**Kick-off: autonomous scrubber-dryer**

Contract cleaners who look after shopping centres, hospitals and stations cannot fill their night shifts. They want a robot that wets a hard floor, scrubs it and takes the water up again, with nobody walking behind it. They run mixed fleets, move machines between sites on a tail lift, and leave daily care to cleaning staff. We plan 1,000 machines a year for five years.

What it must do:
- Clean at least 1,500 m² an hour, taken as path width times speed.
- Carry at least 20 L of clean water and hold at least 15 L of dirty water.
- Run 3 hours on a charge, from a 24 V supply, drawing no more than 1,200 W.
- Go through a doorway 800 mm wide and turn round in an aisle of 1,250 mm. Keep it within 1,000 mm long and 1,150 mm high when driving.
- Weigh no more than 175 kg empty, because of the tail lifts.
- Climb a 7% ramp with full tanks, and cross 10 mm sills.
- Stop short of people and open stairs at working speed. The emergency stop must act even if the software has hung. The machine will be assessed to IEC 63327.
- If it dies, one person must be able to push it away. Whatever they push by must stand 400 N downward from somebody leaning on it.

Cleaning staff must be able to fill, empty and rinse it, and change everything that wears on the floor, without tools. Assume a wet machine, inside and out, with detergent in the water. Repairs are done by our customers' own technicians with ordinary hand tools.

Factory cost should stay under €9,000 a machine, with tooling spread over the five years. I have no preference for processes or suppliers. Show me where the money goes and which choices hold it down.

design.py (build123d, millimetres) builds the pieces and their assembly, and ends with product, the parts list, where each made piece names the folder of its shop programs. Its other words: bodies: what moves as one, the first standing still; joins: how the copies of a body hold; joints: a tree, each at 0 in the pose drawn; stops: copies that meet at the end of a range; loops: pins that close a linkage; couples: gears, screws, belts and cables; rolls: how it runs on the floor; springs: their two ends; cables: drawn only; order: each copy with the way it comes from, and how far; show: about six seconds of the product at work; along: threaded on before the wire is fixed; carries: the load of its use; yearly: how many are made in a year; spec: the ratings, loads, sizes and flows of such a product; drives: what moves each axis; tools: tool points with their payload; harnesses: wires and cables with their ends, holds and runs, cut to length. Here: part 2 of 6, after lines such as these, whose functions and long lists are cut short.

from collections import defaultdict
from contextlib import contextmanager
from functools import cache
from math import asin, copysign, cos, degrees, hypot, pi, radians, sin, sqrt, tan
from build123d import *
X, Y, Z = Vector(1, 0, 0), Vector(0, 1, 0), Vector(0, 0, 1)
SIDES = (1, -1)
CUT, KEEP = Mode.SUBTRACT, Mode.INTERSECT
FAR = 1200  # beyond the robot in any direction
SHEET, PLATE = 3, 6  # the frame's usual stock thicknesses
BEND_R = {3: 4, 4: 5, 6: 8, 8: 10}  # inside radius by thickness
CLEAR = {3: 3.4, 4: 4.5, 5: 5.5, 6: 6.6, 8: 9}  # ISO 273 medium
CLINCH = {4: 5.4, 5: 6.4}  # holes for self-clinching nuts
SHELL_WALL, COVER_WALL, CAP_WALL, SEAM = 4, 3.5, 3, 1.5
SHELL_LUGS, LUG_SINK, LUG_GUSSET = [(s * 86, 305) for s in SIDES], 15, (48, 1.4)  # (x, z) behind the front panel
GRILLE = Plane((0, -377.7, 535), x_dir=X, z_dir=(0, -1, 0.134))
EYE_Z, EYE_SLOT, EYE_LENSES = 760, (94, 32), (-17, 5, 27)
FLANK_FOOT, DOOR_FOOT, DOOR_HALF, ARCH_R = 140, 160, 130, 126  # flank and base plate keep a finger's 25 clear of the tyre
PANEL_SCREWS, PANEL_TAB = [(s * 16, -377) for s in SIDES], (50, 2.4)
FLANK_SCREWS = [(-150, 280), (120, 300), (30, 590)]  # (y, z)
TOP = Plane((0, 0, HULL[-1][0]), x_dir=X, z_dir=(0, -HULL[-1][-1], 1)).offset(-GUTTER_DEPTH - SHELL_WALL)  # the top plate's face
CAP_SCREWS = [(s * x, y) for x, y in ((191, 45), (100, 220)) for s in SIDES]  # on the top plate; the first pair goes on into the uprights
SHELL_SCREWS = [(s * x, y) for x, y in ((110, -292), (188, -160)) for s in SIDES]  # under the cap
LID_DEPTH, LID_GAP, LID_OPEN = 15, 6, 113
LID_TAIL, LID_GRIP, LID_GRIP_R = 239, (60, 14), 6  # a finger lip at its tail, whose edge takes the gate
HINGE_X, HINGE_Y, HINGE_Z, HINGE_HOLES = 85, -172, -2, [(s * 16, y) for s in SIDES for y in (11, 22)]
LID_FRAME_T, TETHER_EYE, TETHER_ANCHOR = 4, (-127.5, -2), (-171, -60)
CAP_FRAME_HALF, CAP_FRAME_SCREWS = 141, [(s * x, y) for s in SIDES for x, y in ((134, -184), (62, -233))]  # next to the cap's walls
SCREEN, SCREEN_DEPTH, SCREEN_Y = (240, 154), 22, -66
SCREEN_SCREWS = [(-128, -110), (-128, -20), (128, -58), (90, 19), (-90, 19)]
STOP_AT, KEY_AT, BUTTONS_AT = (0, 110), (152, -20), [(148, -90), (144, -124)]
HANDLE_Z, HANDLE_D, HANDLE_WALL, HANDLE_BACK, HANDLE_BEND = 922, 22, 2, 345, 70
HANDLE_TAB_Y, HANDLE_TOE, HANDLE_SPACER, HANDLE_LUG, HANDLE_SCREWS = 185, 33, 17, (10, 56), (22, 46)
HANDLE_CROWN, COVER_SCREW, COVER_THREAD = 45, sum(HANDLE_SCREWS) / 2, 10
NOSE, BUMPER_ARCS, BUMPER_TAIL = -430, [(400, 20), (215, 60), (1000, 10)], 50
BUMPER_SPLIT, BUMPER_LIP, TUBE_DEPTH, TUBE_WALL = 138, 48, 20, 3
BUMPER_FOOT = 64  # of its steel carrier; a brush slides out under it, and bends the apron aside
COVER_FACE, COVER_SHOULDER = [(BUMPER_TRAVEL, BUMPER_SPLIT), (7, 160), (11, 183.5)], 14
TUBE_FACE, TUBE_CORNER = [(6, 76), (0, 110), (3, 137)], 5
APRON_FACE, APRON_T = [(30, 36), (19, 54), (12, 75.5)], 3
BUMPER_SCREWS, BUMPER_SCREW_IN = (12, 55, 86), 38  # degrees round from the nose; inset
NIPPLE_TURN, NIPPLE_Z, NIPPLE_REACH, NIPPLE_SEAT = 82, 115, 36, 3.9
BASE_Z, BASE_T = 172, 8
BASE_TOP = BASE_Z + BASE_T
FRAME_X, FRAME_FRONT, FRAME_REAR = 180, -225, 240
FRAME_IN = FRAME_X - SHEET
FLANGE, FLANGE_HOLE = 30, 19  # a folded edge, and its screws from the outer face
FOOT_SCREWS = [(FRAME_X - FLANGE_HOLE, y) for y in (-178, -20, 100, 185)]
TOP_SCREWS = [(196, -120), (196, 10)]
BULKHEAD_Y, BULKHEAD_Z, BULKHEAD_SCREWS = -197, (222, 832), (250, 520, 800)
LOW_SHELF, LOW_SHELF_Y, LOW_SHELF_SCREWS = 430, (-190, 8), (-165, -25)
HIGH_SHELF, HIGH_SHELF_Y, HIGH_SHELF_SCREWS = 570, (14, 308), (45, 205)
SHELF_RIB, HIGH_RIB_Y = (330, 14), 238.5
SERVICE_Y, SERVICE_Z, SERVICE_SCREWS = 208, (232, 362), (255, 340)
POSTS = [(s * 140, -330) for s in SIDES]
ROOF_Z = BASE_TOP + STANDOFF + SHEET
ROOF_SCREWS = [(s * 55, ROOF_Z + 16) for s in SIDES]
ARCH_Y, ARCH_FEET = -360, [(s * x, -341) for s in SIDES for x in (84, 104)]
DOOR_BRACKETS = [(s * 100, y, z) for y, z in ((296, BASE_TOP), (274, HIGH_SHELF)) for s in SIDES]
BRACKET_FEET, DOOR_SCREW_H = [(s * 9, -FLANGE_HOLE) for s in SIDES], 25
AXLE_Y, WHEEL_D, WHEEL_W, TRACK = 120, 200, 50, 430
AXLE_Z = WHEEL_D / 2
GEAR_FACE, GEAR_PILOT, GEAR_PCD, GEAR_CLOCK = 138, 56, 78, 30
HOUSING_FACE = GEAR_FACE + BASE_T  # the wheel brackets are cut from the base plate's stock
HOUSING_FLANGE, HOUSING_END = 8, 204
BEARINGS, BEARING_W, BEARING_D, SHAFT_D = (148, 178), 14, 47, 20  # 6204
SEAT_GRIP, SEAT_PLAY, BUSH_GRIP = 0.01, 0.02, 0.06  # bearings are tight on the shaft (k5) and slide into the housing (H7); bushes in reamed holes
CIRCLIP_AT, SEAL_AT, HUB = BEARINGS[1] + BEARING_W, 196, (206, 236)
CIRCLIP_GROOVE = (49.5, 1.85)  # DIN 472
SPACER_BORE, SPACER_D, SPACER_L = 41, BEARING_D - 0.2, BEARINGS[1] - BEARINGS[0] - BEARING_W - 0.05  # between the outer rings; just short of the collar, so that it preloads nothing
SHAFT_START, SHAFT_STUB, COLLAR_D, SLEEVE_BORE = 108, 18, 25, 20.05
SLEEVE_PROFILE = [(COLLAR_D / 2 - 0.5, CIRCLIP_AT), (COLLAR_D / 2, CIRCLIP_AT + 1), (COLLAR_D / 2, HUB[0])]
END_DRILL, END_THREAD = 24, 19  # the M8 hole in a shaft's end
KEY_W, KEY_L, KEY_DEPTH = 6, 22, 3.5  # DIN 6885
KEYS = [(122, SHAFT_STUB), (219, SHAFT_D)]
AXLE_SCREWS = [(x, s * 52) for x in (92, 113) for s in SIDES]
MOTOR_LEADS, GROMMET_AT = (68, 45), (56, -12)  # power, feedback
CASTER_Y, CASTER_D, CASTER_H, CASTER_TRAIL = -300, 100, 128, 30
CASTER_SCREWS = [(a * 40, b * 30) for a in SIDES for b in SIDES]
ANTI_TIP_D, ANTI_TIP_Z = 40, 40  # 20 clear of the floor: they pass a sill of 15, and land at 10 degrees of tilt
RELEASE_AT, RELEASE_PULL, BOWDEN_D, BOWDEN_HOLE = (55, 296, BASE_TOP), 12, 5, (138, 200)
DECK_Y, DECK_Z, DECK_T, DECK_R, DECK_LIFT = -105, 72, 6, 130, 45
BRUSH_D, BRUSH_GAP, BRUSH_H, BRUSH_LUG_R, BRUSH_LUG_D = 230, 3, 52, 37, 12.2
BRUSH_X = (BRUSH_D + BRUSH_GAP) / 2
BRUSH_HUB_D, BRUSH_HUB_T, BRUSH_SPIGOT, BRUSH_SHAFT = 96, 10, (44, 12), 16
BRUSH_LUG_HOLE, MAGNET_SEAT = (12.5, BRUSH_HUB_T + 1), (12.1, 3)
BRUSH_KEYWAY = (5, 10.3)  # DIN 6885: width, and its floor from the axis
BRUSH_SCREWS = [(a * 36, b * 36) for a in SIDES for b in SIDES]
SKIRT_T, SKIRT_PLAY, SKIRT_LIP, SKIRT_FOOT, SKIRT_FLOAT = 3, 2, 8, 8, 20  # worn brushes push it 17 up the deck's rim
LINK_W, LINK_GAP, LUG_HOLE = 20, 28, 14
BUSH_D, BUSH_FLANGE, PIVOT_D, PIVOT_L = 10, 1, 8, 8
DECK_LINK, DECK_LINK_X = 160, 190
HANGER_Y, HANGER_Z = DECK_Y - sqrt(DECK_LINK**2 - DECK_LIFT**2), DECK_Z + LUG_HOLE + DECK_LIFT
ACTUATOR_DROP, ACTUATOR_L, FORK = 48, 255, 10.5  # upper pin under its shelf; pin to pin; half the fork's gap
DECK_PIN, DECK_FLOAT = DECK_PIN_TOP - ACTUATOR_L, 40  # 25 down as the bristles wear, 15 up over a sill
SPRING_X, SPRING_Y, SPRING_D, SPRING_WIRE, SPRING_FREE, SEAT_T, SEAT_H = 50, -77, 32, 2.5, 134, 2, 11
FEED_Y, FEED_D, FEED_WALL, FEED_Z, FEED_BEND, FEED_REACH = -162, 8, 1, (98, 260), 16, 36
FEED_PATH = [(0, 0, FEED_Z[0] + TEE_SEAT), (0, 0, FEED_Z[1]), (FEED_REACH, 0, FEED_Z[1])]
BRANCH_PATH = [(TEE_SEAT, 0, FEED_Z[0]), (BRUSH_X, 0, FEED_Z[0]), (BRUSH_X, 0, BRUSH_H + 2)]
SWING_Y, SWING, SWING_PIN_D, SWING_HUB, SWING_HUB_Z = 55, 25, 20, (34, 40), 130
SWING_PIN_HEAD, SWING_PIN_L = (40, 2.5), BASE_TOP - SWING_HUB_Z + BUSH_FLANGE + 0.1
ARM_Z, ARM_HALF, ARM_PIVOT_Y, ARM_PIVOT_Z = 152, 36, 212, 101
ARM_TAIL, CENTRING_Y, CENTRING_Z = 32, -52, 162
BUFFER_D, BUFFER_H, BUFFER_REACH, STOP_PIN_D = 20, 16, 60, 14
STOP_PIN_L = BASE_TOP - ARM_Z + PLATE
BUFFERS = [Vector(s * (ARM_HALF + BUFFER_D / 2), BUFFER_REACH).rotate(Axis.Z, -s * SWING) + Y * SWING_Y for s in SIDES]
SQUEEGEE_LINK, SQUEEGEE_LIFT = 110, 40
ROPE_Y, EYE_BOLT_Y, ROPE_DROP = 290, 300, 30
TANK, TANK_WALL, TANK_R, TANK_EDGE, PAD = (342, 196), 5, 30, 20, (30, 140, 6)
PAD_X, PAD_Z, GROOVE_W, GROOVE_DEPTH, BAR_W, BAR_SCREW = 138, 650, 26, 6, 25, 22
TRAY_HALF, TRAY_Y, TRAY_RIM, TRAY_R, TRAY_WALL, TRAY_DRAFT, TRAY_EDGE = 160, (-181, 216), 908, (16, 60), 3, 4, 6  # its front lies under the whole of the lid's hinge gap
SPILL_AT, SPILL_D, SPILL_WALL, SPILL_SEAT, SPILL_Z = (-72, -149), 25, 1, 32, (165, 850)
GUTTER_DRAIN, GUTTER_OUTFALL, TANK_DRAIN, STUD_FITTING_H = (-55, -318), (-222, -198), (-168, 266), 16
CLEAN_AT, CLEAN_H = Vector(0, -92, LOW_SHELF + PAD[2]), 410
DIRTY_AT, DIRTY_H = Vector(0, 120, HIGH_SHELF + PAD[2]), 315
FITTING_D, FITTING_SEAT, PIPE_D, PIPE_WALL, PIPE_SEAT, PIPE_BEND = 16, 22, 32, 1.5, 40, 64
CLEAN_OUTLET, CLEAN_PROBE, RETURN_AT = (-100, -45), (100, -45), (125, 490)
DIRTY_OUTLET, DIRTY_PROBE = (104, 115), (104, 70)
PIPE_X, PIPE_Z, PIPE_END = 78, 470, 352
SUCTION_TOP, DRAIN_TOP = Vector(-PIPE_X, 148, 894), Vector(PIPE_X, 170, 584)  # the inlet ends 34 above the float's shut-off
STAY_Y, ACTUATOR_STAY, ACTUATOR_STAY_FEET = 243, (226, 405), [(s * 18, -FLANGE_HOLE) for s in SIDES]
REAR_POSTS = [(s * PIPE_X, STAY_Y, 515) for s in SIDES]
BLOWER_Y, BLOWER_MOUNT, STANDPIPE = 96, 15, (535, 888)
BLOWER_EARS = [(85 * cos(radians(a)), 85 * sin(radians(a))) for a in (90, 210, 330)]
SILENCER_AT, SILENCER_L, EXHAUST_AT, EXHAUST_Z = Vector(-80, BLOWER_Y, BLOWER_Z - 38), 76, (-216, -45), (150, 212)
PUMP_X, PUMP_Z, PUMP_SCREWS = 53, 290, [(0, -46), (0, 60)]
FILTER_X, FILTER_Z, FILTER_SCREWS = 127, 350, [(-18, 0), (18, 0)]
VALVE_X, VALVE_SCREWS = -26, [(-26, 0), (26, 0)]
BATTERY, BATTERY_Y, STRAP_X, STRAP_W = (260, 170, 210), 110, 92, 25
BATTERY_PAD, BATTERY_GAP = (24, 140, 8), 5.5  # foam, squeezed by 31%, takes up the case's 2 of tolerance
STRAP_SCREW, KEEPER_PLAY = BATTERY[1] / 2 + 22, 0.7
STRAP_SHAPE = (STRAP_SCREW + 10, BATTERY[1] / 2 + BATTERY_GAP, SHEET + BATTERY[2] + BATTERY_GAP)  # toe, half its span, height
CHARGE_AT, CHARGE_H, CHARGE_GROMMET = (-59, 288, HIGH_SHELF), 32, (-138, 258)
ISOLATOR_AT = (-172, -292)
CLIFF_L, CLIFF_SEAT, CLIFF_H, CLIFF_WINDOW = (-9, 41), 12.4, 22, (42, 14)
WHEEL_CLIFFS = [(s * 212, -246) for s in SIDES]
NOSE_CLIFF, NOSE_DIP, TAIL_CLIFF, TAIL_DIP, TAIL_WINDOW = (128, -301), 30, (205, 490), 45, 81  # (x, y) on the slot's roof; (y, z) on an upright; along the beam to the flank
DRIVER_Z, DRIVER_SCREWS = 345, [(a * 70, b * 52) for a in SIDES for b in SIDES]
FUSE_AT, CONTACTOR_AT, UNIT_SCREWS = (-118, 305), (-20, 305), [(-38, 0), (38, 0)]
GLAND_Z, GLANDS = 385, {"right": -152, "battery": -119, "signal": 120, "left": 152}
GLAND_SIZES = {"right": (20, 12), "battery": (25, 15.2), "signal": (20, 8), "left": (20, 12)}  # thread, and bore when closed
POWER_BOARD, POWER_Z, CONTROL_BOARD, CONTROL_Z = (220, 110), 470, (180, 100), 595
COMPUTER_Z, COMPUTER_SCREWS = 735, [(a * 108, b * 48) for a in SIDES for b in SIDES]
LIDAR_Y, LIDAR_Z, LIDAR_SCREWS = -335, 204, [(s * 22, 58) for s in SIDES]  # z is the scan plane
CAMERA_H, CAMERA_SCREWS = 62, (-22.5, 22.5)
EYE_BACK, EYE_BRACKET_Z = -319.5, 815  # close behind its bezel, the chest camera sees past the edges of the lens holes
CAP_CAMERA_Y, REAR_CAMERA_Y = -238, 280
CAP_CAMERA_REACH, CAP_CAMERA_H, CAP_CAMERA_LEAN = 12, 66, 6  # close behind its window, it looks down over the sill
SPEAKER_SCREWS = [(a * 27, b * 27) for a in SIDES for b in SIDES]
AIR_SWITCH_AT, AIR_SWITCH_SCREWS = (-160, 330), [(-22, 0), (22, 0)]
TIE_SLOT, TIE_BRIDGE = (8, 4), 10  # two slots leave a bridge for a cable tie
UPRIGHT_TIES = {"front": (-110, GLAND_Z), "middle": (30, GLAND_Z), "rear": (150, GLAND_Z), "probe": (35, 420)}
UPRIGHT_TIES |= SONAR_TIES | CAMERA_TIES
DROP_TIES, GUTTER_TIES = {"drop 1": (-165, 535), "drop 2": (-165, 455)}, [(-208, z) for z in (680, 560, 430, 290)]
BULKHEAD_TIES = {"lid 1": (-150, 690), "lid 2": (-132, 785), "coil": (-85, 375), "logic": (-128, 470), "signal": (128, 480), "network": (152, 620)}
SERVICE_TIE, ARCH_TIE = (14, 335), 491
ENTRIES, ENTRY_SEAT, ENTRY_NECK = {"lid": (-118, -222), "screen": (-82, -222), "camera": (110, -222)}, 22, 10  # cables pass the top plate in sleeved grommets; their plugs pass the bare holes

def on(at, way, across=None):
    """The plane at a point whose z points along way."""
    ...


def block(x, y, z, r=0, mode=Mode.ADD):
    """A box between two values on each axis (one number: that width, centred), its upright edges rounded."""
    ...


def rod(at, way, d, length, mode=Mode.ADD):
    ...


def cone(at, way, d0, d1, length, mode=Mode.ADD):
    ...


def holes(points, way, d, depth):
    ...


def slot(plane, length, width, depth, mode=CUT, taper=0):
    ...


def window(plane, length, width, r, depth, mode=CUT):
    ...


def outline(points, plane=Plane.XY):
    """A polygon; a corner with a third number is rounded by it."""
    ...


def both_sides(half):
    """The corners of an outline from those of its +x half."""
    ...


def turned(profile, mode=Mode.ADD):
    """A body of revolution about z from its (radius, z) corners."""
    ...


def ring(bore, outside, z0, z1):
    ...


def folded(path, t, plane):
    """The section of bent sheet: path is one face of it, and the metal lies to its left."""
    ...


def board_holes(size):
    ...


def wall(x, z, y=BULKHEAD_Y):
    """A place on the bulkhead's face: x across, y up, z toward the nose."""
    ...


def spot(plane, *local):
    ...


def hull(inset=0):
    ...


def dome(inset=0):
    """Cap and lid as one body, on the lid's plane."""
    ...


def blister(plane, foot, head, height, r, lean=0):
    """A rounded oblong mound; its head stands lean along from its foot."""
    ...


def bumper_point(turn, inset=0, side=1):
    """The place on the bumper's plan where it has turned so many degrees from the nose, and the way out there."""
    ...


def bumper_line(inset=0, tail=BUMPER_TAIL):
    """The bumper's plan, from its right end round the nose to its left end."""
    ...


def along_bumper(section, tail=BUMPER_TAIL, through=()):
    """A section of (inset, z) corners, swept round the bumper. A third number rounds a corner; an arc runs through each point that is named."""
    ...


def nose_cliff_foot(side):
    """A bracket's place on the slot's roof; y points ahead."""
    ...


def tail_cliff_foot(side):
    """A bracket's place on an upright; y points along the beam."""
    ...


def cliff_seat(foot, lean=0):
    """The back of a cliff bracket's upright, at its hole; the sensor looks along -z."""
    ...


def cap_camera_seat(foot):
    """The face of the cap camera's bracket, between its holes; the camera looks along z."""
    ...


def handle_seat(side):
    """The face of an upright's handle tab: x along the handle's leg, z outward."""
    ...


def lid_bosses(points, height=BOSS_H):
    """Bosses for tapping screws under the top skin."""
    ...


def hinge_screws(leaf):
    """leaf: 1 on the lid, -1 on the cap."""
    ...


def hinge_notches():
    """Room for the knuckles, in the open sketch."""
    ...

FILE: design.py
@cache
def make_lid():
    with BuildPart() as lid:
        half, reach = LID_GRIP[0] / 2, LID_GRIP[1]
        extrude(outline(both_sides([(half, LID_TAIL - reach), (half, LID_TAIL, LID_GRIP_R)]), Plane.XY.offset(-LID_DEPTH)), CAP_WALL, taper=1)
        add(dome())
        add(dome(CAP_WALL), mode=CUT)
        block(FAR, (HINGE_Y + LID_GAP / 2, FAR), (-LID_DEPTH, FAR), mode=KEEP)
        with BuildSketch():
            hinge_notches()
            with Locations((0, SCREEN_Y)):
                RectangleRounded(SCREEN[0] + 0.6, SCREEN[1] + 0.6, 6)
            with Locations(STOP_AT, KEY_AT):  # IEC 60947-5-1 panel holes
                Circle(22.4 / 2)
            with Locations(BUTTONS_AT):
                Circle(19.3 / 2)
        extrude(amount=2 * CAP_WALL, both=True, mode=CUT)
        ribs = [Solid.extrude_taper(Face.make_rect(length, 1.8, on((0, y, 0.5 - CAP_WALL), -Z)), -Z * 9, 0.7) for y, length in ((55, 300), (165, 200))]
        add(ribs + lid_bosses(hinge_screws(1) + SCREEN_SCREWS))
    return lid.part


@cache
def make_lid_frame():
    """Spreads the hinges' torque and the tether's pull round the screen."""
    window_y = SCREEN_Y - SCREEN[1] / 2 - 0.5
    with BuildPart() as frame:
        extrude(outline(both_sides([(134, HINGE_Y + 4, 8), (134, 6, 3), (SCREEN[0] / 2 + 1, 6, 3), (SCREEN[0] / 2 + 1, window_y, 4)])), -LID_FRAME_T)
        holes([*hinge_screws(1), *SCREEN_SCREWS[:3], TETHER_EYE], -Z, 4, LID_FRAME_T)
    return frame.part


@cache
def make_cap_frame():
    """Takes the hinges' torque out to the cap's walls, on an arm of 49."""
    with BuildPart() as frame:
        extrude(outline(both_sides([(CAP_FRAME_HALF, HINGE_Y - 4, 4), (CAP_FRAME_HALF, -190, 6), (68, -240, 10)])), -LID_FRAME_T)
        holes(hinge_screws(-1) + CAP_FRAME_SCREWS, -Z, 4, LID_FRAME_T)
    return frame.part


def handle_mound(inset=0):
    seat = handle_seat(1)
    foot = Plane(spot(seat, 14, 0, -8 - inset), x_dir=seat.x_dir, z_dir=seat.z_dir)
    return blister(foot, (132 - 3 * inset, 70 - 2 * inset), (76 - 2 * inset, 52 - 2 * inset), HANDLE_CROWN + 8, 14 - inset, lean=23)


def handle_notch(grow=0):
    seat, r, lift = handle_seat(1), HANDLE_D / 2 + 0.5 + grow, HANDLE_SPACER + HANDLE_D / 2
    with BuildPart() as notch:
        extrude(outline(both_sides([(r + 3.5, -20), (r - 0.7, lift + r, r - 0.5)]), Plane(spot(seat, 40, 0, 0), x_dir=seat.y_dir, z_dir=seat.x_dir)), 60)
    return notch.part


@cache
def handle_cover_moulding():
    seat = handle_seat(1)
    boss = spot(seat, COVER_SCREW, 0, HANDLE_SPACER + HANDLE_D)
    with BuildPart() as cover:
        add(handle_mound())
        add(handle_mound(2.5), mode=CUT)
        add(hull(-0.15), mode=CUT)
        add(handle_notch(), mode=CUT)
        cone(boss, seat.z_dir, 8.5, 8.8, 4.5)
        cone(boss, seat.z_dir, 4, 3.8, 3.5, CUT)
    return cover.part


@cache
def make_left_handle_cover():
    with BuildPart() as cover:
        add(handle_cover_moulding())
        rod(spot(handle_seat(1), COVER_SCREW, 0, 0), handle_seat(1).z_dir, CLEAR[4], HANDLE_CROWN + 1, CUT)
    return cover.part


@cache
def make_right_handle_cover():
    with BuildPart() as cover:
        add(make_left_handle_cover())
        mirror(about=Plane.YZ, mode=Mode.REPLACE)
    return cover.part


def handle_corners():
    """The handle's centre line, from its left end to its right."""
    seat = handle_seat(1)
    start = spot(seat, HANDLE_LUG[1], 0, HANDLE_SPACER + HANDLE_D / 2)
    corner = start + seat.x_dir * ((HANDLE_BACK - start.Y) / seat.x_dir.Y)
    return both_sides([tuple(start), tuple(corner)])


def bent_tube(corners, radius, d, thickness):
    with BuildLine(mode=Mode.PRIVATE) as path:
        FilletPolyline(*corners, radius=radius)
    with BuildSketch(Plane(corners[0], z_dir=Vector(corners[1]) - Vector(corners[0]))) as section:
        Circle(d / 2)
        Circle(d / 2 - thickness, mode=CUT)
    sweep(section.sketch, path.wire())


@cache
def make_handle():
    with BuildPart() as handle:
        bent_tube(handle_corners(), HANDLE_BEND, HANDLE_D, HANDLE_WALL)
    return handle.part


@cache
def make_handle_lug():
    with BuildPart() as lug:
        block(HANDLE_LUG, HANDLE_D, (0, HANDLE_D))
        holes([(s, 0) for s in HANDLE_SCREWS], Z, CLEAR[6], HANDLE_D)
        rod((COVER_SCREW, 0, HANDLE_D), -Z, 4, COVER_THREAD, CUT)
        rod((COVER_SCREW, 0, HANDLE_D), -Z, 3.3, COVER_THREAD + 3, CUT)
        cone((COVER_SCREW, 0, HANDLE_D - COVER_THREAD - 3), -Z, 3.3, 0, 1, CUT)
    return lug.part


@cache
def make_handle_plate():
    """Backs an upright's tab, and takes the handle's screws."""
    seat, knee = handle_seat(1), HANDLE_TAB_Y - SHEET * tan(radians(HANDLE_TOE / 2))
    with BuildPart() as plate:
        extrude(folded([(FRAME_IN, 150), (FRAME_IN, knee), tuple(spot(seat, HANDLE_LUG[1], 0, -SHEET))[:2]], PLATE, Plane.XY.offset(HANDLE_Z)), 13, both=True)
        holes([spot(seat, s, 0, -SHEET) for s in HANDLE_SCREWS], -seat.z_dir, 6, PLATE)
    return plate.part


def bumper_screws():
    return [bumper_point(turn, BUMPER_SCREW_IN, side) for side in SIDES for turn in BUMPER_SCREWS]


def cover_face(inset=0):
    """The bumper cover's outside, or a face so far within it: its foot, its middle and its rounded shoulder."""
    foot, middle, head = ((u + inset, z) for u, z in COVER_FACE)
    return [foot, middle, (head[0] - inset / 5, head[1] - inset, COVER_SHOULDER - inset)]


@cache
def make_bumper_cover():
    top, outside, inside = BASE_TOP + COVER_WALL, cover_face(), cover_face(COVER_WALL)
    with BuildPart() as cover:
        add(along_bumper([*outside, (BUMPER_LIP - 0.2, top), (BUMPER_LIP, BASE_TOP), *inside[::-1]], through=(outside[1], inside[1])))
        end = bumper_point(90)[0].Y + BUMPER_TAIL
        split(bisect_by=Plane((0, end - 0.1, BUMPER_SPLIT), z_dir=(0, -1, -0.1)))
        holes([at + Z * top for at, _ in bumper_screws()], -Z, 6, COVER_WALL)
    return cover.part


@cache
def air_tube(inset=0):
    """The closed tube, or the room in it."""
    (foot, low), crest, (head, high) = ((u + inset * share, z + inset * way) for (u, z), share, way in zip(TUBE_FACE, (0.75, 1, 0.85), (1, 0, -1)))
    back, r = TUBE_DEPTH - 0.1 - inset, TUBE_CORNER - inset
    return along_bumper([(foot, low, r), crest, (head, high, r), (back, high, r), (back, low, r)], BUMPER_TAIL - inset, [crest])


@cache
def make_bumper_tube():
    """One seamless skin; its whole back is bonded to the carrier, and the bond holds no air."""
    at, out = bumper_point(NIPPLE_TURN, TUBE_DEPTH)
    with BuildPart() as tube:
        add(air_tube())
        add(air_tube(TUBE_WALL), mode=CUT)
        rod(at + Z * NIPPLE_Z, out, NIPPLE_SEAT, 2 * TUBE_WALL, CUT)
    return tube.part


@cache
def make_bumper_apron():
    """A soft lip, bonded to the carrier's foot, that curls in under the air tube and keeps toes and splashes off the castor and the brushes."""
    (toe, low), (_, middle), (_, high) = APRON_FACE
    back, behind = TUBE_DEPTH - 0.1, (APRON_FACE[1][0] + 1.5 * APRON_T, middle)
    with BuildPart() as apron:
        add(along_bumper([*APRON_FACE, (back, high), (back, BUMPER_FOOT), behind, (toe + APRON_T, low)], through=(APRON_FACE[1], behind)))
    return apron.part


@cache
def make_bumper_carrier():
    inner = TUBE_DEPTH + SHEET
    at, out = bumper_point(NIPPLE_TURN)
    with BuildPart() as carrier:
        add(along_bumper([(TUBE_DEPTH, BUMPER_FOOT), (TUBE_DEPTH, BASE_Z), (inner, BASE_Z), (inner, BUMPER_FOOT)]))
        rod(at + Z * NIPPLE_Z, -out, 5, 30, CUT)
    return carrier.part


@cache
def make_bumper_tab():
    reach, r = BUMPER_SCREW_IN - TUBE_DEPTH - SHEET, BUMPER_ARCS[1][0] - TUBE_DEPTH - SHEET
    with BuildPart() as tab:
        extrude(outline(both_sides([(12, reach + 1), (12, -10, 5)])), -PLATE)
        rod((0, reach - r, 0), -Z, 2 * r, PLATE, KEEP)
        Hole(5 / 2)
    return tab.part


# ======== Chassis and frame ========


def air_hose_spot():
    return bumper_point(NIPPLE_TURN, TUBE_DEPTH + SHEET + NIPPLE_REACH)[0]


def axle_screws():
    return [(s * x, AXLE_Y + y) for s in SIDES for x, y in AXLE_SCREWS]


def strap_screws():
    return both_sides([(STRAP_X, BATTERY_Y + STRAP_SCREW)])


def bracket_feet(places, z):
    return [(x + u, y + v) for x, y, level in places if level == z for u, v in BRACKET_FEET]


@cache
def make_base_plate():
    edge = bumper_line(TUBE_DEPTH + 2)
    end, notch = edge @ 1, FRAME_X + 2
    ahead, behind = (AXLE_Y - s * sqrt(ARCH_R**2 - (BASE_Z - AXLE_Z) ** 2) for s in SIDES)
    tail = [(end.X, end.Y), (262, end.Y), (260, ahead, 12), (notch, ahead, 8), (notch, behind, 8), (218, behind, 8), (192, 270, 80), (115, 312, 120), (50, 323, 200)]
    with BuildPart() as plate:
        with BuildSketch(Plane.XY.offset(BASE_Z)):
            add(Face(Wire([*edge.edges(), Edge.make_line(end, edge @ 0)])))
            add(outline(both_sides(tail)))
            with Locations([(s * BRUSH_X, DECK_Y) for s in SIDES]):
                SlotOverall(104, 98, 90, mode=CUT)
            SlotCenterPoint((Vector(SPILL_AT) + Vector(-BRUSH_X, DECK_Y)) / 2, SPILL_AT, SPILL_D + 3, mode=CUT)
            with Locations((0, DECK_Y + 2)):
                RectangleRounded(52, 56, 10, mode=CUT)
            with Locations((14, FEED_Y - 1)):
                SlotOverall(64, 34, mode=CUT)
            round_holes = {
                34: [(s * GROMMET_AT[0], GROMMET_AT[1]) for s in SIDES],
                12: [(0, ROPE_Y), air_hose_spot(), *both_sides([BOWDEN_HOLE]), *WHEEL_CLIFFS, *PANEL_SCREWS],
                SWING_PIN_D: [(0, SWING_Y)],
                PIPE_SEAT: [EXHAUST_AT],
                10: [TANK_DRAIN, GUTTER_OUTFALL],
                CLEAR[5]: [at for at, _ in bumper_screws()],
                8: axle_screws(),
                6: [(s * x, y) for s in SIDES for x, y in FOOT_SCREWS] + strap_screws(),
                STOP_PIN_D + 0.3: BUFFERS,
                5: POSTS + [(s * SPRING_X, SPRING_Y) for s in SIDES] + [(0, CENTRING_Y)] + bracket_feet([*DOOR_BRACKETS, RELEASE_AT], BASE_TOP),
            }
            for d, places in round_holes.items():
                with Locations(places):
                    Circle(d / 2, mode=CUT)
        extrude(amount=BASE_T)
    return plate.part


def gear_screws(clock=0):
    return [(GEAR_PCD / 2 * cos(radians(a + clock)), GEAR_PCD / 2 * sin(radians(a + clock))) for a in range(0, 360, 60)]


@cache
def make_axle_bracket():
    foot = AXLE_Z - 54
    with BuildPart() as bracket:
        extrude(folded([(HOUSING_FACE, foot), (HOUSING_FACE, BASE_Z), (80, BASE_Z)], BASE_T, Plane.XZ), 65, both=True)
        extrude(outline(both_sides([(65, foot, 45), (65, BASE_TOP)]), Plane.YZ), FAR, mode=KEEP)
        rod((0, 0, AXLE_Z), X, GEAR_PILOT + 0.3, FAR, CUT)
        holes([(0, y, AXLE_Z + z) for y, z in gear_screws(GEAR_CLOCK)], X, CLEAR[6], FAR)
        holes([(x, y, BASE_Z) for x, y in AXLE_SCREWS], -Z, CLEAR[8], BASE_T)
    return bracket.part


@cache
def make_caster_bridge():
    with BuildPart() as bridge:
        extrude(folded([(-74, BASE_Z - CASTER_H), (-74, 0), (74, 0), (74, BASE_Z - CASTER_H)], BASE_T, Plane.XZ), 43, both=True)
        holes(CASTER_SCREWS, Z, 8, BASE_T)
    return bridge.part


@cache
def make_link_hanger():
    """Its origin is the lower pivot."""
    top = BASE_Z - HANGER_Z
    with BuildPart() as hanger:
        extrude(outline([(11, -11, 10), (11, top), (-32, top), (-8, -11, 10)], Plane.YZ), PLATE / 2, both=True)
        holes([(-PLATE, 0, z) for z in (0, LINK_GAP)], X, 6, 2 * PLATE)
    return hanger.part


@cache
def make_roller_leg():
    """Its origin is the anti-tip roller's axle."""
    top = BASE_Z - ANTI_TIP_Z
    with BuildPart() as leg:
        extrude(outline([(12, -12, 10), (16, top), (-32, top), (-10, -12, 10)], Plane.YZ), PLATE / 2, both=True)
        rod((-PLATE, 0, 0), X, 6, 2 * PLATE, CUT)
    return leg.part


@cache
def make_battery_tray():
    half = BATTERY[0] / 2 + BATTERY_GAP + SHEET
    with BuildPart() as tray:
        extrude(folded([(-half, 34), (-half, 0), (half, 0), (half, 34)], SHEET, Plane.XZ), BATTERY[1] / 2 - 10, both=True)
        slot(on((0, SWING_Y - BATTERY_Y - 20, 0), Z, Y), SWING_PIN_HEAD[0] + 50, SWING_PIN_HEAD[0] + 10, SHEET)
        holes(shifted(axle_screws(), 0, -BATTERY_Y), Z, 12, SHEET)
    return tray.part


@cache
def make_battery_strap():
    toe, half, top = STRAP_SHAPE
    with BuildPart() as strap:
        extrude(folded([(-toe, 0), (-half, 0), (-half, top), (half, top), (half, 0), (toe, 0)], SHEET, Plane.YZ), STRAP_W / 2, both=True)
        rod((0, STRAP_SCREW), Z, CLEAR[6], SHEET, CUT)
    return strap.part


@cache
def make_strap_keeper():
    """The strap's front toe slides under it."""
    with BuildPart() as keeper:
        notch = STRAP_W / 2 + KEEPER_PLAY
        extrude(outline(both_sides([(notch, SHEET + KEEPER_PLAY), (notch, 0), (notch + PLATE, 0), (notch + PLATE, 12, 4)]), Plane.XZ), PLATE / 2, both=True)
    return keeper.part


@cache
def make_battery_pad():
    with BuildPart() as pad:
        block(*BATTERY_PAD[:2], (0, BATTERY_PAD[2]), 5)
    return pad.part


def tank_bar_screws():
    reach = TANK[1] / 2 - GROOVE_DEPTH + SHEET - BAR_SCREW
    return [(at.Y + s * reach, at.Z + height / 2) for at, height in ((CLEAN_AT, CLEAN_H), (DIRTY_AT, DIRTY_H)) for s in SIDES]


def tie_slots(places, way, along):
    """Leaves a bridge for a cable tie at each place."""
    for at in places:
        for side in SIDES:
            slot(on(Vector(at) + way.cross(along) * (side * (TIE_BRIDGE + TIE_SLOT[1]) / 2), way, along), *TIE_SLOT, SHEET)


@cache
def make_left_upright():
    bend, lean = BEND_R[SHEET] + SHEET, TOP.offset(-SHEET)
    under_top = lambda y, drop: tuple(spot(lean, 0, y, -drop))[1:]
    top_y, tab_y, tab_z = (-140, 75), HANDLE_TAB_Y - 12, (HANDLE_Z - 13, HANDLE_Z + 13)
    foot, seat = BASE_TOP + 2 * bend, handle_seat(1)
    web = [(FRAME_FRONT, foot), (FRAME_REAR, foot), (FRAME_REAR, HIGH_SHELF, 10), (212, HIGH_SHELF + 30, 10), (212, 800, 30), (tab_y, tab_z[0] - 20, 10), (tab_y, tab_z[1])]
    web += [(150, tab_z[1]), under_top(top_y[1], 2 * bend), under_top(top_y[0], 2 * bend), (FRAME_FRONT, BULKHEAD_Z[1], 8)]
    screws = [(BULKHEAD_Y + SHEET - FLANGE_HOLE, z) for z in BULKHEAD_SCREWS] + [(SERVICE_Y - SHEET + FLANGE_HOLE, z) for z in SERVICE_SCREWS]
    screws += [(y, LOW_SHELF - FLANGE_HOLE) for y in LOW_SHELF_SCREWS] + [(y, HIGH_SHELF - FLANGE_HOLE) for y in HIGH_SHELF_SCREWS] + tank_bar_screws()
    with BuildPart() as upright:
        with BuildSketch(Plane.YZ.offset(FRAME_IN)):
            add(outline(web))
            with Locations((115, 500), (-85, 520), (-85, 770), (110, 815), (-10, 275)):  # the exhaust hose passes the first; the lowest lets a hand reach the motor plugs
                RectangleRounded(110, 80, 15, mode=CUT)
            with Locations(screws):
                Circle(CLEAR[5] / 2, mode=CUT)
            with Locations(FLANK_SCREWS + [tuple(spot(tail_cliff_foot(1), *at, 0))[1:] for at in BRACKET_FEET]):
                Circle(CLINCH[5] / 2, mode=CUT)
            with Locations(shifted(AIR_SWITCH_SCREWS, *AIR_SWITCH_AT)):
                Circle(CLINCH[4] / 2, mode=CUT)
        extrude(amount=SHEET)
        tie_slots([(FRAME_IN, y, z) for y, z in UPRIGHT_TIES.values()], X, Y)
        tie_slots([(FRAME_IN, y, z) for y, z in DROP_TIES.values()], X, Z)
        for y0, y1 in ((-200, -158), (-46, 205)):  # the foot parts over the brush motor
            extrude(folded([(FRAME_X - FLANGE, BASE_TOP), (FRAME_X, BASE_TOP), (FRAME_X, foot)], SHEET, Plane.XZ.offset(-y1)), y1 - y0)
        head = Plane(spot(lean, 0, top_y[1], 0), x_dir=X, z_dir=-lean.y_dir)
        extrude(folded([(FRAME_IN + FLANGE, 0), (FRAME_IN, 0), (FRAME_IN, -2 * bend)], SHEET, head), top_y[1] - top_y[0])
        extrude(folded([(FRAME_X, tab_y), (FRAME_X, HANDLE_TAB_Y), tuple(spot(seat, HANDLE_LUG[1], 0, 0))[:2]], SHEET, Plane.XY.offset(tab_z[0])), tab_z[1] - tab_z[0])
        holes([(x, y, BASE_TOP) for x, y in FOOT_SCREWS], Z, CLEAR[6], SHEET)
        holes([spot(lean, x, y, 0) for x, y in TOP_SCREWS], -lean.z_dir, CLINCH[5], SHEET)
        rod(spot(lean, *CAP_SCREWS[0], 0), -lean.z_dir, CLINCH[4], SHEET, CUT)
        holes([spot(seat, s, 0, 0) for s in HANDLE_SCREWS], -seat.z_dir, CLEAR[6], SHEET)
    return upright.part


@cache
def make_right_upright():
    with BuildPart() as upright:
        add(make_left_upright())
        mirror(about=Plane.YZ, mode=Mode.REPLACE)
    return upright.part


def channel(y0, y1, screws, up=-1):
    """Sheet between the uprights, its outer face on z = 0, with a flange folded up or down at each side."""
    path = [(-up * FRAME_IN, up * FLANGE), (-up * FRAME_IN, 0), (up * FRAME_IN, 0), (up * FRAME_IN, up * FLANGE)]
    extrude(folded(path, SHEET, Plane.XZ.offset(-y1)), y1 - y0)
    holes([(-FRAME_X, y, up * FLANGE_HOLE) for y in screws], X, CLINCH[5], 2 * FRAME_X)


def shifted(points, x, y):
    return [(x + u, y + v) for u, v in points]


@cache
def make_bulkhead():
    """The tray for the electrics; y is height above the floor."""
    with BuildPart() as bulkhead:
        channel(*BULKHEAD_Z, BULKHEAD_SCREWS, up=1)
        with BuildSketch():
            round_holes = {
                **{d + 0.5: [(x, GLAND_Z) for name, x in GLANDS.items() if GLAND_SIZES[name][0] == d] for d in (20, 25)},
                CLINCH[5]: ROOF_SCREWS + shifted(UNIT_SCREWS, *FUSE_AT) + shifted(UNIT_SCREWS, *CONTACTOR_AT) + [(x, EYE_BRACKET_Z) for x in CAMERA_SCREWS],
                4.2: shifted(board_holes(POWER_BOARD), 0, POWER_Z) + shifted(board_holes(CONTROL_BOARD), 0, CONTROL_Z),
                CLINCH[4]: shifted(COMPUTER_SCREWS, 0, COMPUTER_Z),
            }
            for d, places in round_holes.items():
                with Locations(places):
                    Circle(d / 2)
        extrude(amount=SHEET, mode=CUT)
        tie_slots(BULKHEAD_TIES.values(), Z, Y)
    return bulkhead.part


@cache
def make_low_shelf():
    """Carries the clean tank; the traction driver hangs on its apron."""
    rear, apron = LOW_SHELF_Y[1], DRIVER_Z - LOW_SHELF
    with BuildPart() as shelf:
        channel(LOW_SHELF_Y[0], rear - 14, LOW_SHELF_SCREWS)
        extrude(folded([(rear, apron - 62), (rear, 0), (rear - 14, 0)], SHEET, Plane.YZ), 80, both=True)
        holes([(x, rear, apron + z) for x, z in DRIVER_SCREWS], -Y, CLINCH[4], SHEET)
        holes([CLEAN_OUTLET, CLEAN_PROBE], -Z, 44, SHEET)
        holes([SPILL_AT], -Z, SPILL_D + 3, SHEET)
        holes(shifted(VALVE_SCREWS, VALVE_X, FEED_Y), -Z, CLINCH[4], SHEET)
    return shelf.part


@cache
def make_shelf_rib():
    """Carries an actuator's pull across a shelf: two hang under the low one, and one stands on the high one."""
    with BuildPart() as rib:
        extrude(outline(both_sides([(SHELF_RIB[0] / 2, 0), (SHELF_RIB[0] / 2, -SHELF_RIB[1], 8)]), Plane.XZ), PLATE / 2, both=True)
    return rib.part


def camera_feet(y, way):
    return [(x, y - way * FLANGE_HOLE) for x in CAMERA_SCREWS]


@cache
def make_high_shelf():
    """Carries the recovery tank, the blower and the squeegee's actuator."""
    shoulder, rear = HIGH_RIB_Y + 16, HIGH_SHELF_Y[1]
    with BuildPart() as shelf:
        channel(HIGH_SHELF_Y[0], shoulder, HIGH_SHELF_SCREWS)
        extrude(outline(both_sides([(162, shoulder), (162, 270, 15), (122, 292, 40), (50, rear, 100)])), -SHEET)
        holes([(0, BLOWER_Y), DIRTY_OUTLET], -Z, 44, SHEET)
        holes([DIRTY_PROBE], -Z, 30, SHEET)
        holes([(top.X, top.Y) for top in (SUCTION_TOP, DRAIN_TOP)], -Z, PIPE_SEAT, SHEET)
        holes([CHARGE_GROMMET], -Z, 20, SHEET)
        holes(shifted(BLOWER_EARS, 0, BLOWER_Y) + bracket_feet([(s * PIPE_X, STAY_Y, 0) for s in SIDES], 0), -Z, CLEAR[5], SHEET)
        holes(bracket_feet([*DOOR_BRACKETS, CHARGE_AT], HIGH_SHELF) + camera_feet(REAR_CAMERA_Y, 1) + shifted(ACTUATOR_STAY_FEET, 0, ACTUATOR_STAY[0]), -Z, CLINCH[5], SHEET)
    return shelf.part


@cache
def make_service_plate():
    """Pumps and filters hang on it, behind the rear door; y is height above the floor."""
    with BuildPart() as plate:
        channel(*SERVICE_Z, SERVICE_SCREWS, up=1)
        for side in SIDES:
            holes(shifted(PUMP_SCREWS, side * PUMP_X, PUMP_Z) + shifted(FILTER_SCREWS, side * FILTER_X, FILTER_Z), Z, CLINCH[4], SHEET)
        tie_slots(both_sides([SERVICE_TIE]), Z, Y)
    return plate.part


@cache
def make_top_plate():
    edge = [(70, -334, 200), (165, -288, 150), (215, -185, 250), (226, -60, 600), (212, 75, 300), (170, 195, 150), (75, 266, 150)]
    with BuildPart() as plate:
        with BuildSketch():
            add(outline(both_sides(edge)))
            add(outline(both_sides([(TRAY_HALF + 3, -193, TRAY_R[0]), (TRAY_HALF + 3, 60, 100), (120, 205, 60)])), mode=CUT)
            with Locations(*ENTRIES.values()):
                Circle(ENTRY_SEAT / 2, mode=CUT)
            with Locations(CAP_SCREWS[:2]):
                Circle(CLEAR[5] / 2, mode=CUT)
            with Locations(CAP_SCREWS[2:] + SHELL_SCREWS):
                Circle(CLINCH[4] / 2, mode=CUT)
            with Locations(TETHER_ANCHOR):
                Circle(4 / 2, mode=CUT)
            with Locations(GUTTER_DRAIN):
                Circle(10 / 2, mode=CUT)
            with Locations([(s * x, y) for s in SIDES for x, y in TOP_SCREWS]):
                Circle(CLEAR[5] / 2, mode=CUT)
            with Locations(camera_feet(CAP_CAMERA_Y, -1)):
                Circle(CLINCH[5] / 2, mode=CUT)
        extrude(amount=-SHEET)
    return plate.part


def lidar_feet():
    return [(x, LIDAR_Y + 30 + FLANGE_HOLE) for x in CAMERA_SCREWS]

@cache
def make_slot_roof():
    root = BULKHEAD_Y - 14
    edge = [(165, root), (165, FRAME_FRONT - 8, 4), (250, FRAME_FRONT - 8, 8), (222, -312, 100), (150, -362, 100), (70, -388, 200)]
    with BuildPart() as roof:
        extrude(outline(both_sides(edge)), -SHEET)
        extrude(folded([(root, -SHEET), (BULKHEAD_Y, -SHEET), (BULKHEAD_Y, FLANGE - SHEET)], SHEET, Plane.YZ), 160, both=True)
        window(on((0, LIDAR_Y - 1, 0), -Z), 64, 64, 6, SHEET)
        holes(POSTS, -Z, CLEAR[5], SHEET)
        holes(ARCH_FEET + lidar_feet() + [tuple(spot(nose_cliff_foot(s), *at, 0))[:2] for s in SIDES for at in BRACKET_FEET], -Z, CLINCH[5], SHEET)
        holes(PANEL_SCREWS, -Z, CLINCH[4], SHEET)
        holes(WHEEL_CLIFFS, -Z, CLIFF_SEAT, SHEET)
        for side in SIDES:  # the nose's cliff sensors look through these notches, under the shell and over the bumper
            slot(on((side * NOSE_CLIFF[0], NOSE_CLIFF[1] - 62, 0), -Z, Y), 60, 12, SHEET)
        holes([ISOLATOR_AT], -Z, 22.4, SHEET)
        holes([(x, BULKHEAD_Y, z - ROOF_Z) for x, z in ROOF_SCREWS], -Y, CLEAR[5], SHEET)
    return roof.part


@cache
def make_panel_arch():
    """The shell's lugs are screwed to it, the front panel's magnets catch on it, and it holds the loudspeaker."""
    knee, speaker = ROOF_Z + 14, GRILLE.origin.Z
    legs = [(72, knee), (116, knee), (116, 285, 10), (72, 520, 20), (40, speaker + 40, 10)]
    opening = [(-72, 318, 8), (-94, 332, 10), (-84, 390, 20), (-50, 478, 20)]
    with BuildPart() as arch:
        extrude(outline(both_sides(legs) + both_sides(opening), wall(0, 0, ARCH_Y)), -SHEET)
        holes([(x, ARCH_Y, z) for x, z in SHELL_LUGS], Y, CLINCH[5], SHEET)
        for x in (-116, 72):
            extrude(folded([(ARCH_Y, knee), (ARCH_Y, ROOF_Z), (ARCH_Y + FLANGE, ROOF_Z)], SHEET, Plane.YZ.offset(x)), 44)
        holes([(x, y, ROOF_Z) for x, y in ARCH_FEET], Z, CLEAR[5], SHEET)
        rod((0, ARCH_Y, speaker), Y, 56, SHEET, CUT)
        holes([(x, ARCH_Y, speaker + z) for x, z in SPEAKER_SCREWS], Y, 3, SHEET)
        tie_slots([(0, ARCH_Y, ARCH_TIE)], Y, Z)
    return arch.part


def angle_bracket(width, height, feet, foot_hole=CLEAR[5]):
    """An L of sheet: its upright's outer face is y = 0, and its foot points to -y."""
    extrude(folded([(-FLANGE, 0), (0, 0), (0, height)], SHEET, Plane.YZ), width / 2, both=True)
    extrude(outline(both_sides([(width / 2, -1), (width / 2, height, 5)]), Plane.XZ), FLANGE, mode=KEEP)
    holes(feet, Z, foot_hole, SHEET)


@cache
def make_door_bracket():
    with BuildPart() as bracket:
        angle_bracket(34, DOOR_SCREW_H + 10, BRACKET_FEET)
        rod((0, 0, DOOR_SCREW_H), -Y, CLINCH[5], SHEET, CUT)
    return bracket.part


@cache
def make_socket_bracket():
    with BuildPart() as bracket:
        angle_bracket(42, CHARGE_H + 20, BRACKET_FEET)
        rod((0, 0, CHARGE_H), -Y, 22.4, SHEET, CUT)
    return bracket.part


def cliff_bracket(lean):
    """An angle bracket whose upright leans out by so many degrees."""
    seat, (half, top) = cliff_seat(Plane.XY, lean), (17, 11)
    extrude(folded([(-FLANGE, 0), (0, 0), tuple(spot(seat, 0, top, -SHEET))[1:]], SHEET, Plane.YZ), half, both=True)
    extrude(outline(both_sides([(half, -FAR), (half, top, 5)]), seat), FAR, both=True, mode=KEEP)
    holes(BRACKET_FEET, Z, CLEAR[5], SHEET)
    rod(seat.origin, -seat.z_dir, CLIFF_SEAT, SHEET, CUT)


@cache
def make_nose_cliff_bracket():
    with BuildPart() as bracket:
        cliff_bracket(NOSE_DIP)
    return bracket.part


@cache
def make_tail_cliff_bracket():
    with BuildPart() as bracket:
        cliff_bracket(0)
    return bracket.part


@cache
def make_camera_bracket():
    with BuildPart() as bracket:
        angle_bracket(64, CAMERA_H + 10, camera_feet(0, 1))
        holes([(x, 0, CAMERA_H) for x in CAMERA_SCREWS], -Y, CLEAR[3], SHEET)
    return bracket.part


@cache
def make_cap_camera_bracket():
    seat, (half, top) = cap_camera_seat(Plane.XY), (32, 10)
    with BuildPart() as bracket:
        extrude(folded([(-FLANGE, 0), (CAP_CAMERA_REACH, 0), tuple(spot(seat, 0, -top, 0))[1:]], SHEET, Plane.YZ), half, both=True)
        extrude(outline(both_sides([(half, FAR), (half, -top, 5)]), seat), FAR, both=True, mode=KEEP)
        holes(camera_feet(0, 1), Z, CLEAR[5], SHEET)
        holes([spot(seat, x, 0, 0) for x in CAMERA_SCREWS], -seat.z_dir, CLEAR[3], SHEET)
    return bracket.part


@cache
def make_lidar_bracket():
    with BuildPart() as bracket:
        angle_bracket(64, 40, camera_feet(0, 1))
        holes([(x, 0, LIDAR_Z + z - ROOF_Z) for x, z in LIDAR_SCREWS], -Y, CLEAR[3], SHEET)
    return bracket.part


@cache
def make_pipe_stay():
    drop = HIGH_SHELF - SHEET - PIPE_Z
    with BuildPart() as stay:
        angle_bracket(58, drop + 29, BRACKET_FEET, CLINCH[5])
        rod((0, 0, drop), -Y, PIPE_SEAT, SHEET, CUT)
        rod((0, 0, HIGH_SHELF - SHEET - REAR_POSTS[0][2]), -Y, CLINCH[5], SHEET, CUT)
    return stay.part


@cache
def make_actuator_stay():
    """Holds the squeegee actuator's tube over the rope's guide."""
    (y, z), under = ACTUATOR_STAY, HIGH_SHELF - SHEET
    with BuildPart() as stay:
        extrude(folded([(y - FLANGE, under - SHEET), (y - SHEET, under - SHEET), (y - SHEET, z), (ROPE_Y + 29, z)], SHEET, Plane.YZ), 29, both=True)
        holes([(u, y + v, under) for u, v in ACTUATOR_STAY_FEET], -Z, CLEAR[5], SHEET)
        rod((0, ROPE_Y, z), Z, PIPE_SEAT, SHEET, CUT)
    return stay.part


@cache
def make_camera_arm():
    knee = EYE_BRACKET_Z - FLANGE_HOLE
    with BuildPart() as arm:
        extrude(folded([(EYE_BACK + SHEET, EYE_Z - 10), (EYE_BACK + SHEET, knee), (BULKHEAD_Y, knee), (BULKHEAD_Y, knee + FLANGE)], SHEET, Plane.YZ), 32, both=True)
        holes([(x, BULKHEAD_Y, EYE_BRACKET_Z) for x in CAMERA_SCREWS], -Y, CLEAR[5], SHEET)
        holes([(x, EYE_BACK, EYE_Z) for x in CAMERA_SCREWS], Y, CLEAR[3], SHEET)
    return arm.part


# ======== Traction. z runs along the axle, from the robot's middle outward. ========


def housing_profiles():
    """The outside from the spigot to the mouth, and the bore from the mouth to its shoulder."""
    spigot, pilot, flange, bore = HOUSING_FACE - 3, GEAR_PILOT / 2, HOUSING_FACE + HOUSING_FLANGE, (BEARING_D + SEAT_PLAY) / 2
    outside = [(pilot - 0.5, spigot), (pilot, spigot + 0.5), (pilot, HOUSING_FACE), (46, HOUSING_FACE), (46, flange), (31, flange), (31, HOUSING_END - 1), (30, HOUSING_END)]
    return outside, [(bore + 1, HOUSING_END), (bore, HOUSING_END - 1), (bore, BEARINGS[0]), (20, BEARINGS[0])]


@cache
def make_bearing_housing():
    outside, inside = housing_profiles()
    with BuildPart() as housing:
        turned([(inside[-1][0], outside[0][1]), *outside, *inside])
        rod((0, 0, CIRCLIP_AT), Z, *CIRCLIP_GROOVE, CUT)
        holes(gear_screws(), Z, CLEAR[6], FAR)
    return housing.part


def tapped_end(z):
    turned([(0, z), (4, z), (4, z - END_THREAD), (3.4, z - END_THREAD), (3.4, z - END_DRILL), (0, z - END_DRILL - 2)], CUT)


def shaft_profile():
    r, stub, collar, end = (SHAFT_D + SEAT_GRIP) / 2, SHAFT_STUB / 2, COLLAR_D / 2, HUB[1] - 1
    return [(stub - 1, SHAFT_START), (stub, SHAFT_START + 1), (stub, BEARINGS[0] - 4), (r, BEARINGS[0] - 3), (r, BEARINGS[0] + BEARING_W), (collar, BEARINGS[0] + BEARING_W),
            (collar, BEARINGS[1]), (r, BEARINGS[1]), (r, end - 1), (r - 1, end)]


@cache
def make_wheel_shaft():
    end = HUB[1] - 1
    with BuildPart() as shaft:
        turned([(0, SHAFT_START), *shaft_profile(), (0, end)])
        tapped_end(end)
        for z, d in KEYS:
            slot(on((d / 2 - KEY_DEPTH, 0, z), X, Z), KEY_L, KEY_W, KEY_W)
    return shaft.part


@cache
def make_bearing_spacer():
    with BuildPart() as spacer:
        ring(SPACER_BORE, SPACER_D, 0, SPACER_L)
    return spacer.part


@cache
def make_seal_sleeve():
    with BuildPart() as sleeve:
        turned([(SLEEVE_BORE / 2, CIRCLIP_AT), *SLEEVE_PROFILE, (SLEEVE_BORE / 2, HUB[0])])
    return sleeve.part


# ======== Brush deck ========


def deck_plan(inset=0, z=0):
    """Two discs with a waist between them."""
    with BuildSketch(Plane.XY.offset(z)) as plan:
        waist = 70
        reach = sqrt((DECK_R + waist) ** 2 - BRUSH_X**2)
        Polygon((BRUSH_X, 0), (0, reach), (-BRUSH_X, 0), (0, -reach), align=None)
        with Locations((0, reach), (0, -reach)):
            Circle(waist + inset, mode=CUT)
        with Locations((BRUSH_X, 0), (-BRUSH_X, 0)):
            Circle(DECK_R - inset)
    return plan.sketch


@cache
def make_deck_plate():
    with BuildPart() as plate:
        extrude(deck_plan(), -DECK_T)
        for side in SIDES:
            rod((side * BRUSH_X, 0, 0), -Z, 40.3, DECK_T, CUT)
            holes(shifted(BRUSH_SCREWS, side * BRUSH_X, 0), -Z, 6, DECK_T)
        holes([(s * SPRING_X, SPRING_Y - DECK_Y) for s in SIDES], -Z, 5, DECK_T)
        holes(both_sides([(BRUSH_X, FEED_Y - DECK_Y)]), -Z, FEED_D + 0.2, DECK_T)
    return plate.part


@cache
def make_splash_skirt():
    """Hangs loose by its lip on the deck plate's rim, and rides up when it meets the floor."""
    drop = DECK_Z - SKIRT_FOOT
    with BuildPart() as skirt:
        extrude(deck_plan(-SKIRT_PLAY - SKIRT_T, SKIRT_T), -SKIRT_T - drop)
        extrude(deck_plan(-SKIRT_PLAY), -drop, mode=CUT)
        extrude(deck_plan(SKIRT_LIP), SKIRT_T, mode=CUT)
    return skirt.part


@cache
def make_link_lug():
    with BuildPart() as lug:
        extrude(outline(both_sides([(16, 0), (10, LUG_HOLE + LINK_GAP + 10, 9)]), Plane.YZ), PLATE / 2, both=True)
        holes([(-PLATE, 0, LUG_HOLE + z) for z in (0, LINK_GAP)], X, 6, 2 * PLATE)
    return lug.part


@cache
def make_slotted_lug():
    """The actuator's pin runs on down the slot, and leaves the deck to float."""
    pin = DECK_PIN - DECK_Z
    with BuildPart() as lug:
        extrude(outline(both_sides([(16, 0), (12, pin + 12, 10)]), Plane.YZ), PLATE / 2, both=True)
        slot(on((-PLATE, 0, pin - DECK_FLOAT / 2), X, Z), DECK_FLOAT + PIVOT_D + 0.3, PIVOT_D + 0.3, 2 * PLATE)
    return lug.part


def hanging_lug(drop):
    """Its origin is the pin."""
    extrude(outline(both_sides([(12, -12, 11), (15, drop)]), Plane.YZ), PLATE / 2, both=True)
    rod((-PLATE, 0, 0), X, PIVOT_D + 0.3, 2 * PLATE, CUT)


@cache
def make_actuator_lug():
    with BuildPart() as lug:
        hanging_lug(ACTUATOR_DROP)
    return lug.part


@cache
def make_rope_lug():
    with BuildPart() as lug:
        hanging_lug(ROPE_DROP)
    return lug.part


def link(length):
    slot(on((-PLATE / 2, length / 2, 0), X), length + LINK_W, LINK_W, PLATE, Mode.ADD)
    holes([(-PLATE, y, 0) for y in (0, length)], X, BUSH_D, 2 * PLATE)


@cache
def make_deck_link():
    with BuildPart() as bar:
        link(DECK_LINK)
    return bar.part


def hub_circle(start):
    return [(BRUSH_LUG_R * cos(radians(a)), BRUSH_LUG_R * sin(radians(a))) for a in range(start, 360, 120)]


def brush_hub_profile():
    d, h = BRUSH_SPIGOT
    return [(d / 2 - 3, -h), (d / 2, 3 - h), (d / 2, 0), (BRUSH_HUB_D / 2, 0), (BRUSH_HUB_D / 2, BRUSH_HUB_T)]


@cache
def make_brush_hub():
    """The brush bears on z = 0: three lugs drive it, and three magnets keep it on."""
    with BuildPart() as hub:
        turned([(BRUSH_SHAFT / 2, -BRUSH_SPIGOT[1]), *brush_hub_profile(), (BRUSH_SHAFT / 2, BRUSH_HUB_T)])
        block((0, BRUSH_KEYWAY[1]), BRUSH_KEYWAY[0], FAR, mode=CUT)
        holes(hub_circle(0), Z, *BRUSH_LUG_HOLE)
        holes(hub_circle(60), Z, *MAGNET_SEAT)
    return hub.part


def spring_seat_profile():
    r = SPRING_D / 2 - SPRING_WIRE - 0.5
    return [(SPRING_D / 2 + 1, 0), (SPRING_D / 2 + 1, SEAT_T), (r, SEAT_T), (r - 2, SEAT_H)]


@cache
def make_spring_seat():
    with BuildPart() as seat:
        turned([(CLEAR[5] / 2, 0), *spring_seat_profile(), (CLEAR[5] / 2, SEAT_H)])
    return seat.part


@cache
def make_feed_pipe():
    with BuildPart() as pipe:
        bent_tube(FEED_PATH, FEED_BEND, FEED_D, FEED_WALL)
    return pipe.part


@cache
def make_feed_branch():
    with BuildPart() as pipe:
        bent_tube(BRANCH_PATH, FEED_BEND, FEED_D, FEED_WALL)
    return pipe.part


# ======== Squeegee ========


def swing_pin_profile():
    """Its head lies on the base plate at z = 0, and its shank goes through a reamed hole."""
    r, (head, height) = SWING_PIN_D / 2 - 0.025, SWING_PIN_HEAD
    return [(head / 2, -height), (head / 2, 0), (r, 0), (r, SWING_PIN_L - 1), (r - 0.5, SWING_PIN_L)]


@cache
def make_swing_pin():
    profile = swing_pin_profile()
    with BuildPart() as pin:
        turned([(0, profile[0][1]), *profile, (0, SWING_PIN_L)])
        tapped_end(SWING_PIN_L)
    return pin.part


@cache
def make_stop_pin():
    with BuildPart() as pin:
        rod((0, 0, 0), Z, STOP_PIN_D, STOP_PIN_L)
    return pin.part


@cache
def make_swing_hub():
    with BuildPart() as hub:
        ring(SWING_PIN_D + 2, SWING_HUB[0], 0, SWING_HUB[1])
    return hub.part


@cache
def make_swing_arm():
    """Its origin is on the swing axis; it reaches over the traction motors."""
    t, pivot = PLATE, ARM_PIVOT_Y - SWING_Y
    with BuildPart() as arm:
        neck = ARM_HALF - BEND_R[t] - t - 4
        plan = [(9, -ARM_TAIL - 9, 8), (ARM_HALF, 20, 20), (ARM_HALF, 90, 20), (neck, pivot - 22, 6), (neck, pivot - 14)]
        extrude(outline(both_sides(plan), Plane.XY.offset(ARM_Z)), -t)
        foot = ARM_PIVOT_Z - 11
        extrude(folded([(ARM_HALF, foot), (ARM_HALF, ARM_Z), (-ARM_HALF, ARM_Z), (-ARM_HALF, foot)], t, Plane.XZ.offset(-pivot)), 14, both=True)
        holes([(-50, pivot, ARM_PIVOT_Z + z) for z in (0, LINK_GAP)], X, 6, 100)
        rod((0, 0, ARM_Z), -Z, SWING_HUB[0] + 0.2, t, CUT)
        rod((0, -ARM_TAIL, ARM_Z), -Z, 5, t, CUT)
    return arm.part


@cache
def make_squeegee_link():
    with BuildPart() as bar:
        link(SQUEEGEE_LINK)
    return bar.part
